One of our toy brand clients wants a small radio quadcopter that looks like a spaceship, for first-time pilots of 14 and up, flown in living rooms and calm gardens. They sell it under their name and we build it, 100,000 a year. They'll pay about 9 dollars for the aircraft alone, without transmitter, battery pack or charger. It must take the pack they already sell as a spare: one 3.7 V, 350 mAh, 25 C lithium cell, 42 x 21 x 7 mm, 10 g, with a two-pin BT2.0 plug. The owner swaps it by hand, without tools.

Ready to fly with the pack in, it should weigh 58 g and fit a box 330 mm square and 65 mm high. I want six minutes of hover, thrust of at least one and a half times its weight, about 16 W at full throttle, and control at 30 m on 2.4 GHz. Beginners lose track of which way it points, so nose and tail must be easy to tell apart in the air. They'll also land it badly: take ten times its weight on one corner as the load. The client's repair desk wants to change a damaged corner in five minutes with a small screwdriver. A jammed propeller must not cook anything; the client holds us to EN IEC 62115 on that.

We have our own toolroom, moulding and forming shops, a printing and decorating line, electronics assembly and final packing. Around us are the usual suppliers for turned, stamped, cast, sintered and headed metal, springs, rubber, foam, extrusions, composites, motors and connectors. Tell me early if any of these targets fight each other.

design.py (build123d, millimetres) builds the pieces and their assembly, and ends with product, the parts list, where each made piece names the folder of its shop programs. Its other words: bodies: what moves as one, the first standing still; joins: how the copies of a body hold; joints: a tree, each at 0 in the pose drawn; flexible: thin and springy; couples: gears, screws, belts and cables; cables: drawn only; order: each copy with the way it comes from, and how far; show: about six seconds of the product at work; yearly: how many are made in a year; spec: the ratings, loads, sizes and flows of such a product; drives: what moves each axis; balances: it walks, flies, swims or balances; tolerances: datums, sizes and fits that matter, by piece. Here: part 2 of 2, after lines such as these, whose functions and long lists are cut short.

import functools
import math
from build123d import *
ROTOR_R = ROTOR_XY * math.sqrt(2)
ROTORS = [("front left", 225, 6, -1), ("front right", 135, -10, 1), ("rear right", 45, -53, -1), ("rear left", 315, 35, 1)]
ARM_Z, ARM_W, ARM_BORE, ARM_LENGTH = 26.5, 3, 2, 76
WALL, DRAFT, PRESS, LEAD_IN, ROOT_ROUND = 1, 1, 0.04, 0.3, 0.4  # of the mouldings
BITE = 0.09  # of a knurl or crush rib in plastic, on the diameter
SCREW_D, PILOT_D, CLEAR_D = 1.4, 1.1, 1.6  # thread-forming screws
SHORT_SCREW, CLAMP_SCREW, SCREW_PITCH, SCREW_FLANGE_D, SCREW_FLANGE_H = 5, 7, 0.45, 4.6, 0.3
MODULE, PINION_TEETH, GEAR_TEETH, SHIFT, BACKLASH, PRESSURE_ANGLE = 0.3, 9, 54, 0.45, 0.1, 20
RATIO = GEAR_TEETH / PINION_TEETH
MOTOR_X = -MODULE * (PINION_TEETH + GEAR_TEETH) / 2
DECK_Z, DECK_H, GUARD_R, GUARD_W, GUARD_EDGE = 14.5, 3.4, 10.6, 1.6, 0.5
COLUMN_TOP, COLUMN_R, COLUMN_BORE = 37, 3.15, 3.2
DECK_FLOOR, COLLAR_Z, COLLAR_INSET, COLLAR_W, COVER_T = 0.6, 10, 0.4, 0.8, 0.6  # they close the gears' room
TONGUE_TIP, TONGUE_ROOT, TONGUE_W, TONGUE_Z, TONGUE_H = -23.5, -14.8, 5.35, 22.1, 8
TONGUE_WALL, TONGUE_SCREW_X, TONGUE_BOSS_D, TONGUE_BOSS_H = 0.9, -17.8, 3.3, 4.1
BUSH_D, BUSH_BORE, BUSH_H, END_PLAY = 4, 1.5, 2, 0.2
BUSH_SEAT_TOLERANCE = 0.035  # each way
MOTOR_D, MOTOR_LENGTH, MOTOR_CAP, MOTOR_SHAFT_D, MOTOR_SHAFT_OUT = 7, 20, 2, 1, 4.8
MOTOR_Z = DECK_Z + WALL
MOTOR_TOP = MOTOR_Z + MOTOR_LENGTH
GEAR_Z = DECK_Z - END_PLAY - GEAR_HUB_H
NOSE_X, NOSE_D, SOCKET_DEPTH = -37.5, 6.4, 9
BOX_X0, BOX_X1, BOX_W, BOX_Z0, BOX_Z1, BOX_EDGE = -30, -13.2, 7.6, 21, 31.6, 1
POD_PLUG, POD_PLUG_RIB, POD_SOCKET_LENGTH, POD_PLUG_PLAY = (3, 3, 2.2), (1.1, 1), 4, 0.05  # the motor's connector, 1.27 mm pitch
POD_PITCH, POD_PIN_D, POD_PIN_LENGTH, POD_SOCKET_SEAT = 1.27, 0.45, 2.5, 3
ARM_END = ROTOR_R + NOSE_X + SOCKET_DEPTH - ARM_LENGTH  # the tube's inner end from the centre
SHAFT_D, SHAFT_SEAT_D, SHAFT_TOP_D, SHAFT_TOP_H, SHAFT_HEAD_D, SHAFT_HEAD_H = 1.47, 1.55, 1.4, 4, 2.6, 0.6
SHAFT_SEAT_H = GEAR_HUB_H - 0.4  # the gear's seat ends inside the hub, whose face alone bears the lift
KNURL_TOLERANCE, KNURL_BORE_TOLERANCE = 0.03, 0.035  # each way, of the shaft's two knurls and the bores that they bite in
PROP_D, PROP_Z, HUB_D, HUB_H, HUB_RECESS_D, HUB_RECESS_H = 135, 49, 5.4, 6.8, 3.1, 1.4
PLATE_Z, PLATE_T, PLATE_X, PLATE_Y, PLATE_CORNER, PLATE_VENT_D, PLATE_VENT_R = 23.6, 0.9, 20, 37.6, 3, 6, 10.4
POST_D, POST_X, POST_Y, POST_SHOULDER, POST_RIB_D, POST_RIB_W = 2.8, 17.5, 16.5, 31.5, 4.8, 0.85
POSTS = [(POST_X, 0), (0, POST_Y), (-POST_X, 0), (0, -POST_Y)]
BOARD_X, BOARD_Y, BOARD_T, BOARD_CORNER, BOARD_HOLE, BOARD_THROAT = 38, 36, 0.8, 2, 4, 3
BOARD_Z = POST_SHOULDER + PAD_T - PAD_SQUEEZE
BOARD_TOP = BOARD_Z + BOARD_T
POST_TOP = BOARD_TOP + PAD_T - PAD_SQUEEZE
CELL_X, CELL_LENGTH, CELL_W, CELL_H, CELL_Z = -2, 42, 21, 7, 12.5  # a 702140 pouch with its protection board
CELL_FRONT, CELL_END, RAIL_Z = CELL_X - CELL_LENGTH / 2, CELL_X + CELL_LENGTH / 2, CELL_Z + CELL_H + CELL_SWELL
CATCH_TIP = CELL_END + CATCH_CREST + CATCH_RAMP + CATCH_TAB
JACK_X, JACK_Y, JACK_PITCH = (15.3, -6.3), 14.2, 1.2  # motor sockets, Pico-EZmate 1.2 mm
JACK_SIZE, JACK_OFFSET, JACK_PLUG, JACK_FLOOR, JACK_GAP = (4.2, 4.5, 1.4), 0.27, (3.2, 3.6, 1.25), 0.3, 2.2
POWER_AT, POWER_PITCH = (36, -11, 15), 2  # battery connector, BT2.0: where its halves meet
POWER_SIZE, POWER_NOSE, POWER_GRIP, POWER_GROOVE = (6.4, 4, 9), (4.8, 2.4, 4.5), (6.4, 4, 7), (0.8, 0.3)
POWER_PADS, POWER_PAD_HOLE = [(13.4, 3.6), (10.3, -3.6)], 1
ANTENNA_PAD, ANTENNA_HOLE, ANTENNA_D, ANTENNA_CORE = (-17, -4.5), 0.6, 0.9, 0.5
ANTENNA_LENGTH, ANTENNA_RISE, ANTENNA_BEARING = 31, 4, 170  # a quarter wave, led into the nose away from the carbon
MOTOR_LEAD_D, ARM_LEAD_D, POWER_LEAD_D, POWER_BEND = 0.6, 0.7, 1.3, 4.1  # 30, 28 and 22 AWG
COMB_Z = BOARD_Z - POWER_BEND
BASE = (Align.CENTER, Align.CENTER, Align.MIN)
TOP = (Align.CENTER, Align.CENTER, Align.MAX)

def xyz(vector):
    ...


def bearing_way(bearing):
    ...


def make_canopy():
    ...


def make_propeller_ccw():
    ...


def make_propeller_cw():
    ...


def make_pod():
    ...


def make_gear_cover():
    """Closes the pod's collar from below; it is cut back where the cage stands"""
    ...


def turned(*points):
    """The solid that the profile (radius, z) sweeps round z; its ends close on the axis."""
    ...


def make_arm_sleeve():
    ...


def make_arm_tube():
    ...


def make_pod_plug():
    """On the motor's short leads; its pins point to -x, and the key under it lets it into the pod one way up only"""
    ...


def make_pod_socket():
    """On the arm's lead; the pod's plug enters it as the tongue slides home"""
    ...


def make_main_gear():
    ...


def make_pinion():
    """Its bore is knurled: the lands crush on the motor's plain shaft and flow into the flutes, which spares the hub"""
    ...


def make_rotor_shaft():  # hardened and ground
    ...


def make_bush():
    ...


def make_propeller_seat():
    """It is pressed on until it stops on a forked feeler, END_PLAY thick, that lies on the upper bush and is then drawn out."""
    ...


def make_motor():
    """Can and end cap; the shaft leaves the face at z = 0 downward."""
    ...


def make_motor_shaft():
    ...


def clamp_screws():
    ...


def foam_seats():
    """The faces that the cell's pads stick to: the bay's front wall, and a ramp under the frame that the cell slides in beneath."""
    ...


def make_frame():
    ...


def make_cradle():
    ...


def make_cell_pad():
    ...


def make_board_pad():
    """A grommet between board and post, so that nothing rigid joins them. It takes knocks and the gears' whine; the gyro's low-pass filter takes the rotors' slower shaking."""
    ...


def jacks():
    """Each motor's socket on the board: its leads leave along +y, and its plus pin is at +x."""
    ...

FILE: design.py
def board_outline():
    """With four keyholes, into which the grommets are pushed from the edge."""
    with BuildSketch() as outline:
        RectangleRounded(BOARD_X, BOARD_Y, BOARD_CORNER)
        with Locations(*[Location((x, y, 0), (0, 0, 90 * k)) for k, (x, y) in enumerate(POSTS)]):
            Circle(BOARD_HOLE / 2, mode=Mode.SUBTRACT)
            Rectangle(BOARD_HOLE, BOARD_THROAT, align=(Align.MIN, Align.CENTER), mode=Mode.SUBTRACT)
    return outline.sketch


def make_board():
    with BuildPart() as board:
        with BuildSketch():
            add(board_outline())
            for spots, d in ((POWER_PADS, POWER_PAD_HOLE), ([ANTENNA_PAD], ANTENNA_HOLE)):
                with Locations(*spots):
                    Circle(d / 2, mode=Mode.SUBTRACT)
        extrude(amount=BOARD_T)
    return board.part


def make_motor_socket():
    """The plug is pressed in from above; the gap for its leads keys it."""
    with BuildPart() as socket:
        with Locations((0, JACK_OFFSET)):
            Box(*JACK_SIZE, align=BASE)
            with Locations((0, 0, JACK_FLOOR)):
                Box(JACK_PLUG[0] - PRESS, *JACK_PLUG[1:], align=BASE, mode=Mode.SUBTRACT)
                Box(JACK_GAP, *JACK_SIZE[1:], align=(Align.CENTER, Align.MIN, Align.MIN), mode=Mode.SUBTRACT)
    return socket.part


def make_motor_plug():
    with BuildPart() as plug:
        Box(*JACK_PLUG, align=BASE)
        Box(JACK_GAP - 0.1, JACK_SIZE[1] / 2, JACK_PLUG[2], align=(Align.CENTER, Align.MIN, Align.MIN))
    return plug.part


def finger_grooves(middle):
    """Three across each broad side of a battery connector's half."""
    with BuildPart() as grooves:
        with Locations(*[(0, side * POWER_SIZE[1] / 2, middle + 2 * k * POWER_GROOVE[0]) for side in (1, -1) for k in (-1, 0, 1)]):
            Box(POWER_SIZE[0], 2 * POWER_GROOVE[1], POWER_GROOVE[0])
    return grooves.part


def make_battery_socket():
    """It hangs on its leads under the tail, where one hand holds it and the other draws the plug."""
    with BuildPart() as socket:
        Box(*POWER_SIZE, align=BASE)
        Box(POWER_NOSE[0] - PRESS, *POWER_NOSE[1:], align=BASE, mode=Mode.SUBTRACT)
        with Locations((0, POWER_NOSE[1] / 2)):  # keyway
            Box(2, 0.7, POWER_NOSE[2], align=BASE, mode=Mode.SUBTRACT)
        add(finger_grooves((POWER_SIZE[2] + POWER_NOSE[2]) / 2), mode=Mode.SUBTRACT)
    return socket.part


def make_battery_plug():
    """The nose points up from z = 0, and the grip lies under it."""
    with BuildPart() as plug:
        Box(*POWER_NOSE, align=BASE)
        Box(*POWER_GRIP, align=TOP)
        with Locations((0, POWER_NOSE[1] / 2)):  # key
            Box(1.8, 0.6, POWER_NOSE[2], align=BASE)
        add(finger_grooves(-POWER_GRIP[2] / 2), mode=Mode.SUBTRACT)
    return plug.part


def make_antenna():
    """Stiff insulated wire, bent once; its stripped end stands in the board, whose top is z = 0."""
    with BuildPart() as antenna:
        with BuildLine():
            FilletPolyline((0, 0, 0), (0, 0, ANTENNA_RISE), (ANTENNA_LENGTH - ANTENNA_RISE, 0, ANTENNA_RISE), radius=3 * ANTENNA_D)
        with BuildSketch():
            Circle(ANTENNA_D / 2)
        sweep()
        Cylinder(ANTENNA_CORE / 2, BOARD_T + 0.5, align=TOP)
    return antenna.part


def make_cell():
    with BuildPart() as cell:
        Box(CELL_LENGTH, CELL_W, CELL_H, align=BASE)
        fillet(cell.edges().filter_by(Axis.X), 1.5)
    return cell.part


def make_screw(length, flanged=False):
    """Pan head with a cross recess, thread-forming; flanged: with a washer formed under the head."""
    rise = SCREW_FLANGE_H * flanged
    flange = [(SCREW_FLANGE_D / 2, 0), (SCREW_FLANGE_D / 2, rise)] if flanged else []
    with BuildPart() as screw:
        add(turned((0.15, -length), (SCREW_D / 2, 1.12 - length), (SCREW_D / 2, 0), *flange, (1.35, rise), (1.35, rise + 0.65), (0.95, rise + 1.15)))
        with Locations((0, 0, rise + 1.15)):
            with PolarLocations(0, 2, 0, 180):
                Box(1.5, 0.35, 1.2, mode=Mode.SUBTRACT)
    return screw.part


# ---------------------------------------------------------------- Places
PODS = [Rot(0, 0, bearing) * Pos(ROTOR_R, 0, 0) for _, bearing, _, _ in ROTORS]
HUBS = [Location(pod.position, (0, 0, blades)) for pod, (_, _, blades, _) in zip(PODS, ROTORS)]
UPSIDE_DOWN = Rot(180, 0, 0)
POWER = Plane(POWER_AT, x_dir=(1, 0, 0), z_dir=(0, -1, 0)).location

if __name__ == "__main__":
    pod, cover, sleeve, tube, bush = make_pod(), make_gear_cover(), make_arm_sleeve(), make_arm_tube(), make_bush()
    gear, pinion, shaft, seat = make_main_gear(), make_pinion(), make_rotor_shaft(), make_propeller_seat()
    motor, motor_shaft, cw, ccw = make_motor(), make_motor_shaft(), make_propeller_cw(), make_propeller_ccw()
    pad, jack, jack_plug = make_board_pad(), make_motor_socket(), make_motor_plug()
    pod_plug, pod_socket, foam = make_pod_plug(), make_pod_socket(), make_cell_pad()
    short_screw, board_screw, clamp_screw = make_screw(SHORT_SCREW), make_screw(SHORT_SCREW, flanged=True), make_screw(CLAMP_SCREW)
    assembly = Compound(children=[
        Location() * make_frame(),  # Frame-1
        Location() * make_canopy(),  # Canopy-1
        Location() * make_cradle(),  # Cradle-1
        *[at * Location((NOSE_X + SOCKET_DEPTH, 0, ARM_Z), (0, -90, 0)) * tube for at in PODS],  # Arm tube
        *[at * sleeve for at in PODS],  # Arm sleeve
        *[at * pod for at in PODS[:2]],  # White pod
        *[at * pod for at in PODS[2:]],  # Black pod
        *[at * Pos(0, 0, COLLAR_Z - COVER_T) * cover for at in PODS],  # Gear cover
        *[at * Pos(0, 0, z) * bush for at in PODS for z in (DECK_Z, COLUMN_TOP - BUSH_H)],  # Bush
        *[at * Pos(MOTOR_X, 0, MOTOR_Z) * motor for at in PODS],  # Motor
        *[at * Pos(MOTOR_X, 0, MOTOR_Z) * motor_shaft for at in PODS],  # Motor shaft
        *[at * Pos(TONGUE_TIP, 0, ARM_Z) * pod_plug for at in PODS],  # Pod plug
        *[at * Pos(TONGUE_TIP, 0, ARM_Z) * pod_socket for at in PODS],  # Pod socket
        *[at * Location((MOTOR_X, 0, MOTOR_Z - MOTOR_SHAFT_OUT), (0, 0, 180 / PINION_TEETH)) * pinion for at in PODS],  # Pinion
        *[at * Pos(0, 0, GEAR_Z) * gear for at in PODS],  # Main gear
        *[at * Pos(0, 0, GEAR_Z) * shaft for at in PODS],  # Rotor shaft
        *[at * Pos(0, 0, COLUMN_TOP) * seat for at in HUBS[:2]],  # White propeller seat
        *[at * Pos(0, 0, COLUMN_TOP) * seat for at in HUBS[2:]],  # Black propeller seat
        HUBS[0] * Pos(0, 0, PROP_Z) * cw,  # White propeller CW-1
        HUBS[1] * Pos(0, 0, PROP_Z) * ccw,  # White propeller CCW-1
        HUBS[2] * Pos(0, 0, PROP_Z) * cw,  # Black propeller CW-1
        HUBS[3] * Pos(0, 0, PROP_Z) * ccw,  # Black propeller CCW-1
        *[at * Pos(0, 0, PROP_Z - HUB_RECESS_H) * short_screw for at in HUBS],  # Propeller screw
        *[at * Pos(TONGUE_SCREW_X, 0, BOX_Z0) * UPSIDE_DOWN * short_screw for at in PODS],  # Sleeve screw
        *[Pos(spot) * UPSIDE_DOWN * clamp_screw for spot in clamp_screws()],  # Clamp screw
        *[Pos(x, y, PLATE_Z - WALL) * UPSIDE_DOWN * short_screw for x, y in POSTS[1::2]],  # Cradle screw
        *[Pos(x, y, BOARD_Z + BOARD_T / 2) * pad for x, y in POSTS],  # Board pad
        Pos(0, 0, BOARD_Z) * make_board(),  # Control board-1
        *[Pos(x, y, POST_TOP) * board_screw for x, y in POSTS],  # Board screw
        *[at * Pos(0, 0, BOARD_TOP) * jack for at in jacks()],  # Motor socket
        *[at * Pos(0, JACK_OFFSET, BOARD_TOP + JACK_FLOOR) * jack_plug for at in jacks()],  # Motor plug
        Location((*ANTENNA_PAD, BOARD_TOP), (0, 0, ANTENNA_BEARING)) * make_antenna(),  # Antenna-1
        POWER * make_battery_socket(),  # Battery socket-1
        POWER * make_battery_plug(),  # Battery plug-1
        Pos(CELL_X, 0, CELL_Z) * make_cell(),  # Cell-1
        *[face.location * foam for face in foam_seats()],  # Cell pad
    ])


# ---------------------------------------------------------------- Product
def copies(name, count=4):
    return [f"{name}-{k + 1}" for k in range(count)]


UP, DOWN = [0, 0, 1], [0, 0, -1]
POD_COPIES = copies("White pod", 2) + copies("Black pod", 2)
SEAT_COPIES = copies("White propeller seat", 2) + copies("Black propeller seat", 2)
PROP_COPIES = ["White propeller CW-1", "White propeller CCW-1", "Black propeller CW-1", "Black propeller CCW-1"]
MOTOR_NAME = "coreless brushed motor 7 x 20 mm, 3.7 V 1.1 A 4 W, 1 mm shaft"  # two are bought for each sense of turning
MOTOR_COLOURS = {-1: ("red", "blue"), 1: ("white", "black")}  # plus and minus, by the rotor's sense
bodies, joints, couples, drives, joins, arms, cables = {"frame": ["Frame-1"]}, [], [], [], [], [], []

for k, (name, bearing, _, sense) in enumerate(ROTORS):
    n, pod_copy, rotor, armature = k + 1, POD_COPIES[k], f"{name} rotor", f"{name} motor"
    lower, upper = f"Bush-{2 * n - 1}", f"Bush-{2 * n}"
    bodies[rotor] = [f"Rotor shaft-{n}", f"Main gear-{n}", SEAT_COPIES[k], PROP_COPIES[k], f"Propeller screw-{n}"]
    bodies[armature] = [f"Motor shaft-{n}", f"Pinion-{n}"]
    joints += [{"name": joint, "type": "hinge", "on": "frame", "moves": joint, "at": xyz((PODS[k] * Pos(x, 0, ARM_Z)).position), "axis": [0, 0, sense]}
               for joint, x in ((rotor, 0), (armature, MOTOR_X))]
    couples.append({"follows": armature, "drive": rotor, "ratio": -RATIO, "between": [f"Pinion-{n}", f"Main gear-{n}"]})
    # the motor gives 0.7 mN m at 29,400 rpm, and 1.6 mN m at 2.1 A while it speeds up, through 6 : 1 at 85%; the rotor then lifts 0.3 N at 4,900 rpm
    # the hexagon drives the propeller, so its screw bears lift only, and is locked by the thread that it forms
    drives.append({"joint": rotor, "by": [f"Motor-{n}", f"Motor shaft-{n}"], "rated": 0.0035, "peak": 0.008, "speed": 4900 * 360 / 60, "brake": False})
    joins += [[lower, pod_copy, "press"], [upper, pod_copy, "press"], [f"Motor-{n}", pod_copy, "press"], [f"Pinion-{n}", f"Motor shaft-{n}", "press"],
              [f"Main gear-{n}", f"Rotor shaft-{n}", "press"], [SEAT_COPIES[k], f"Rotor shaft-{n}", "press"],
              [f"Gear cover-{n}", pod_copy, "glue"], [f"Arm tube-{n}", f"Arm sleeve-{n}", "glue"], [f"Arm tube-{n}", "Frame-1", "clamp"], ["Canopy-1", f"Arm tube-{n}", "snap"],
              [f"Pod socket-{n}", f"Arm sleeve-{n}", "glue"], [f"Motor socket-{n}", "Control board-1", "solder"],
              [f"Pod plug-{n}", f"Pod socket-{n}", "press"], [f"Motor plug-{n}", f"Motor socket-{n}", "press"]]  # a plug is held by its contacts and a friction bump
    inboard = bearing_way(bearing + 180)
    arms += [
        {"group": f"spindle {n}", "steps": [{"put": [f"Rotor shaft-{n}"]}, {"put": [f"Main gear-{n}"], "from": UP, "travel": 32}]},
        {"group": f"motor {n}", "steps": [{"put": [f"Motor-{n}", f"Motor shaft-{n}"]}, {"put": [f"Pinion-{n}"], "from": DOWN, "travel": 6}]},
        # the arm's lead comes with its socket and two crimped contacts, which pass straight through the tube and click into the board's plug
        {"group": f"boom {n}", "steps": [{"put": [f"Arm sleeve-{n}"]}, {"put": [f"Arm tube-{n}"], "from": inboard, "travel": 14},
                                         {"put": [f"Pod socket-{n}"], "from": bearing_way(bearing), "travel": 20}]},
        # the motor is pressed in first; the gear then slides into mesh on its free shaft, whose head stands on the anvil as the seat is pressed onto its feeler
        {"group": f"arm {n}", "steps": [
            {"put": [pod_copy]}, {"put": [lower], "from": DOWN, "travel": 18}, {"put": [upper], "from": UP, "travel": 5},
            {"put": [f"@motor {n}"], "from": UP, "travel": 30}, {"put": [f"Pod plug-{n}"], "from": UP, "travel": 15},
            {"put": [f"@spindle {n}"], "from": DOWN, "travel": 43}, {"put": [SEAT_COPIES[k]], "from": UP, "travel": 8},
            {"put": [f"Gear cover-{n}"], "from": DOWN, "travel": 20},
            {"put": [f"@boom {n}"], "from": inboard, "travel": 18}, {"put": [f"Sleeve screw-{n}"], "from": DOWN, "travel": 28}]},
        {"put": [f"@arm {n}"], "from": bearing_way(bearing), "travel": 25},
    ]
joins += [["Antenna-1", "Control board-1", "solder"], ["Cell pad-1", "Cradle-1", "glue"], ["Cell pad-2", "Frame-1", "glue"], ["Cell-1", "Cradle-1", "snap"],
          ["Battery plug-1", "Battery socket-1", "press"]]  # held by its contacts and a friction bump


def cable(d, colour, stations):
    return {"d": d, "finish": f"{colour} plastic", "through": [["frame", xyz(at), xyz(Vector(way).normalized())] for at, way in stations]}


def placed(at, stations):
    return [((at * Pos(point)).position, (at * Pos(way)).position - at.position) for point, way in stations]


def motor_lead(k, pole):
    """From the end cap, under the hood and down the tongue to the pod's plug. pole: 1 is plus, which lies on the right as one looks outward."""
    y, bend, cap, back = -pole * POD_PITCH / 2, 3.4 * MOTOR_LEAD_D, MOTOR_X - 2.3, TONGUE_TIP + POD_PLUG[0]
    drop = cap - 2 * bend
    return placed(PODS[k], [((cap, y, MOTOR_TOP), UP), ((cap - bend, y, MOTOR_TOP + bend), (-1, 0, 0)), ((drop, y, MOTOR_TOP), DOWN),
                            ((drop, y, ARM_Z + drop - back), DOWN), ((back, y, ARM_Z), (-1, 0, 0))])


def arm_lead(k, pole):
    """From the pod's socket through the tube, back over the clamp, and round the board's edge into the plug; it never twists, so plus stays on the right."""
    y, bend, start = -pole * JACK_PITCH / 2, 3.3 * ARM_LEAD_D, ROTOR_R + TONGUE_TIP - POD_SOCKET_LENGTH
    turn, over, pin_z = ARM_END - WALL - 0.5, ARM_Z + 2 * bend, BOARD_TOP + JACK_FLOOR + JACK_PLUG[2] / 2
    x, edge = pole * JACK_PITCH / 2, BOARD_Y / 2 - JACK_Y + 1
    in_arm = [((start, y, ARM_Z), (-1, 0, 0)), ((turn, y, ARM_Z), (-1, 0, 0)), ((turn - bend, y, ARM_Z + bend), UP), ((turn, y, over), (1, 0, 0))]
    at_board = [((x, 0, over), (0, 1, 0)), ((x, edge + 1, pin_z - 2 * bend), (0, 1, 0)), ((x, edge + 1 + bend, pin_z - bend), UP),
                ((x, edge + 1, pin_z), (0, -1, 0)), ((x, JACK_OFFSET + JACK_SIZE[1] / 2, pin_z), (0, -1, 0))]
    return placed(Rot(0, 0, ROTORS[k][1]), in_arm) + placed(jacks()[k], at_board)


def power_leads(pole):
    """The board's free lead, from its pad through the comb to the socket, and the cell's lead to the plug."""
    x, y = POWER_PADS[pole < 0]
    pin_x, mouth, z = POWER_AT[0] + pole * POWER_PITCH / 2, POWER_AT[1], POWER_AT[2]
    back, tab_y, top = mouth - POWER_SIZE[2], CELL_W / 3 + pole * POWER_PITCH / 2, z + 2 * POWER_BEND
    to_socket = [((x, y, BOARD_Z), DOWN), ((x + POWER_BEND, y, COMB_Z), (1, 0, 0)), ((POST_X + POWER_BEND, y, COMB_Z), (1, 0, 0)),
                 ((pin_x, back + POWER_BEND, top), (0, -1, 0)), ((pin_x, back, top), (0, -1, 0)), ((pin_x, back - POWER_BEND, z + POWER_BEND), DOWN), ((pin_x, back, z), (0, 1, 0))]
    to_plug = [((CELL_END, tab_y, CELL_Z + CELL_H / 2), (1, 0, 0)), ((CATCH_TIP, tab_y, CELL_Z + CELL_H / 2), (1, 0, 0)), ((pin_x, mouth + POWER_GRIP[2], z), (0, -1, 0))]
    return to_socket, to_plug


# Supply: one rail, VBAT, 3.0 to 4.2 V from the 350 mAh 25 C cell (8.7 A): 2.1 A in hover, 4.4 A at full throttle, 8.4 A at the controller's limit.
#   cell -> 22 AWG pair -> battery plug and socket (BT2.0, 9 A), the isolator -> free 22 AWG pair -> board pads J5 (plus) and J6 (minus)
#   VBAT -> U4 (AP2127, 3.0 V, 300 mA; 30 mA drawn) -> controller U1, radio U2, gyro and accelerometer U3, status LED
#   motors 1 to 4, 1.1 A each, 2.1 A at the limit: VBAT -> pin 1 of J1 to J4 (2.5 A) -> red 28 AWG in the arm -> pod socket and plug (3 A) -> red or white lead
#     -> motor -> blue or black lead -> black 28 AWG -> pin 2 -> Q1 to Q4 (CSD17313Q2, 5 A) -> shunt R15 to R18 (30 mOhm) -> minus; flyback diodes D1 to D4
#   U1 reads each shunt in every gate pulse and shortens the pulses to hold that motor to 2.1 A (blocked, it would take 4.4 A);
#     after 0.3 s at the limit it cuts all gates until the throttle is closed
#   U1 reads U3 by I2C, U2 by SPI and VBAT by a divider; pull-downs hold the gates low in reset; the antenna wire is on J7
#   There are no brakes, encoders or stop button: the controller arms only at closed throttle, and cuts the gates on signal loss or at 3.0 V.
for pole, colour in ((1, "red"), (-1, "black")):
    for k, (_, _, _, sense) in enumerate(ROTORS):
        cables += [cable(MOTOR_LEAD_D, MOTOR_COLOURS[sense][pole < 0], motor_lead(k, pole)), cable(ARM_LEAD_D, colour, arm_lead(k, pole))]
    cables += [cable(POWER_LEAD_D, colour, stations) for stations in power_leads(pole)]


def throttle(*turns):
    return {f"{name} rotor": 360 * t for (name, *_), t in zip(ROTORS, turns)}


def band(z, d, each_way):
    return {"at": [0, 0, round(z, 3)], "d": round(d, 3), "size": [-each_way, each_way]}


product = {
    "name": "Toy RC quadcopter with spaceship canopy",
    "yearly": 100000,
    "pieces": {
        "Frame": {"folder": "frame", "material": "PA6-GF30", "finish": "black plastic"},
        "Canopy": {"folder": "canopy", "material": "PETG", "finish": "#e4e4e8 plastic", "flexible": True},
        "Cradle": {"folder": "cradle", "material": "ABS", "finish": "black plastic"},
        "Arm tube": {"bought": f"pultruded square carbon-fibre tube {ARM_W} x {ARM_W}, bore {ARM_BORE}, {ARM_LENGTH} long", "material": "carbon fibre", "finish": "black plastic", "grams": 0.69},
        "Arm sleeve": {"folder": "arm_sleeve", "material": "ABS", "finish": "black plastic"},
        "White pod": {"folder": "pod", "material": "ABS", "finish": "white plastic"},
        "Black pod": {"folder": "pod", "material": "ABS", "finish": "black plastic"},
        "Gear cover": {"folder": "gear_cover", "material": "ABS", "finish": "black plastic"},
        "Bush": {"folder": "bush", "material": "sintered bronze", "finish": "bronze"},
        "Motor": {"bought": MOTOR_NAME, "material": "steel", "finish": "blackened steel", "grams": 2.8},
        "Motor shaft": {"bought": MOTOR_NAME, "material": "steel", "finish": "steel", "grams": 0.14},
        "Pinion": {"folder": "pinion", "material": "PA6", "finish": "white plastic"},
        "Main gear": {"folder": "main_gear", "material": "acetal (POM)", "finish": "#f0eee4 plastic"},
        "Rotor shaft": {"folder": "rotor_shaft", "material": "stainless steel 420", "finish": "stainless steel"},
        "White propeller seat": {"folder": "propeller_seat", "material": "acetal (POM)", "finish": "white plastic"},
        "Black propeller seat": {"folder": "propeller_seat", "material": "acetal (POM)", "finish": "black plastic"},
        "White propeller CW": {"folder": "propeller_cw", "material": "PP", "finish": "white plastic"},
        "White propeller CCW": {"folder": "propeller_ccw", "material": "PP", "finish": "white plastic"},
        "Black propeller CW": {"folder": "propeller_cw", "material": "PP", "finish": "black plastic"},
        "Black propeller CCW": {"folder": "propeller_ccw", "material": "PP", "finish": "black plastic"},
        "Propeller screw": {"bought": f"TAPPING {SCREW_D}x{SHORT_SCREW}"},
        "Sleeve screw": {"bought": f"TAPPING {SCREW_D}x{SHORT_SCREW}"},
        "Cradle screw": {"bought": f"TAPPING {SCREW_D}x{SHORT_SCREW}"},
        "Clamp screw": {"bought": f"TAPPING {SCREW_D}x{CLAMP_SCREW}"},
        "Board screw": {"bought": f"thread-forming washer-head screw {SCREW_D} x {SHORT_SCREW}, cross recess", "material": "steel", "finish": "zinc steel",
                        "threads": [{"male": True, "d": SCREW_D, "pitch": -SCREW_PITCH, "from": [0, 0, 0], "to": [0, 0, -SHORT_SCREW]}]},
        "Board pad": {"folder": "board_pad", "material": "silicone", "finish": "grey rubber"},
        "Cell pad": {"folder": "cell_pad", "material": "foam", "finish": "black rubber"},  # self-adhesive
        "Control board": {"folder": "board", "material": "FR4", "finish": "green plastic"},
        "Motor socket": {"bought": "2-pin 1.2 mm top-entry header, Pico-EZmate 78171-0002, 2.5 A", "material": "PA6", "finish": "black plastic", "grams": 0.04},
        "Motor plug": {"bought": "2-pin 1.2 mm keyed plug, Pico-EZmate 78172-0002, 2.5 A with 28 AWG", "material": "PA6", "finish": "white plastic", "grams": 0.03},
        "Pod socket": {"bought": "2-pin 1.27 mm in-line socket with turned contacts, 3 A", "material": "PA6", "finish": "black plastic", "grams": 0.07},
        "Pod plug": {"bought": "2-pin 1.27 mm keyed plug with turned pins, 3 A", "material": "PA6", "finish": "black plastic", "grams": 0.05},  # comes on the motor's leads
        "Antenna": {"bought": "insulated solid copper wire 24 AWG, 31 mm, as 2.4 GHz antenna", "material": "copper", "finish": "grey plastic", "grams": 0.07},
        "Battery socket": {"bought": "2-pin BT2.0 in-line socket with 1 mm banana pins, 9 A, 15 A peak", "material": "PA6", "finish": "white plastic", "grams": 0.3},
        "Battery plug": {"bought": "2-pin BT2.0 keyed plug, 9 A, 15 A peak", "material": "PA6", "finish": "white plastic", "grams": 0.2},  # comes on the cell's leads
        "Cell": {"bought": "lithium-polymer cell 702140, 3.7 V 350 mAh 25 C, with protection circuit and thermistor, 42 mm long",
                 "material": "aluminium", "finish": "aluminium", "grams": 10},  # a pouch of aluminium laminate
    },
    "bodies": bodies,
    "joins": joins,
    "joints": joints,
    "couples": couples,
    "drives": drives,
    "balances": True,
    "tolerances": {
        **{pod: {"features": [band(z, BUSH_D - PRESS, BUSH_SEAT_TOLERANCE) for z in (DECK_Z + BUSH_H / 2, COLUMN_TOP - BUSH_H / 2)]} for pod in ("White pod", "Black pod")},
        **{seat: {"features": [band(SHAFT_TOP_H / 2, SHAFT_TOP_D - BITE, KNURL_BORE_TOLERANCE)]} for seat in ("White propeller seat", "Black propeller seat")},
        "Main gear": {"features": [band(SHAFT_SEAT_H / 2, SHAFT_SEAT_D - BITE, KNURL_BORE_TOLERANCE)]},
        "Rotor shaft": {"features": [band(SHAFT_SEAT_H / 2, SHAFT_SEAT_D, KNURL_TOLERANCE), band(COLUMN_TOP - GEAR_Z + SHAFT_TOP_H / 2, SHAFT_TOP_D, KNURL_TOLERANCE)]},
    },
    "cables": cables,
    "order": [  # as an arm goes in, its lead passes sideways through the clamp's slit, with the plug on
        {"put": ["Frame-1"]},
        {"put": ["Cell pad-2"], "from": DOWN, "travel": 8},
        *arms,
        {"put": copies("Clamp screw"), "from": DOWN, "travel": 32},
        {"group": "board", "steps": [{"put": ["Control board-1"]}, {"put": [*copies("Motor socket"), "Antenna-1"], "from": UP, "travel": 5},
                                     *[{"put": [pad_copy], "from": bearing_way(90 * k), "travel": 8} for k, pad_copy in enumerate(copies("Board pad"))]]},
        {"put": ["@board"], "from": UP, "travel": 20},
        {"put": copies("Board screw"), "from": UP, "travel": 15},
        {"put": copies("Motor plug"), "from": UP, "travel": 8},
        {"put": ["Battery socket-1"], "from": DOWN, "travel": 18},  # its leads are pressed into the comb
        {"group": "bay", "steps": [{"put": ["Cradle-1"]}, {"put": ["Cell pad-1"], "from": UP, "travel": 14}]},
        {"put": ["@bay"], "from": DOWN, "travel": 26},
        {"put": copies("Cradle screw", 2), "from": DOWN, "travel": 28},
        {"put": ["Canopy-1"], "from": UP, "travel": 30},
        {"put": PROP_COPIES, "from": UP, "travel": 18},
        {"put": copies("Propeller screw"), "from": UP, "travel": 16},
        {"put": ["Cell-1"], "from": [1, 0, 0], "travel": 82},
        {"put": ["Battery plug-1"], "from": [0, 1, 0], "travel": 10},
    ],
    "show": [
        {"move": throttle(1, 1, 1, 1), "seconds": 1.2},
        {"move": throttle(4, 4, 4, 4), "seconds": 1.4, "steady": True},
        {"move": throttle(6, 6, 7, 7), "seconds": 1.2, "steady": True},
        {"move": throttle(9, 8, 10, 9), "seconds": 1.2, "steady": True},
        {"move": throttle(10, 9, 11, 10), "seconds": 1},
    ],
    "spec": {"grams": 58, "volts": 3.7, "watts": 16},
}
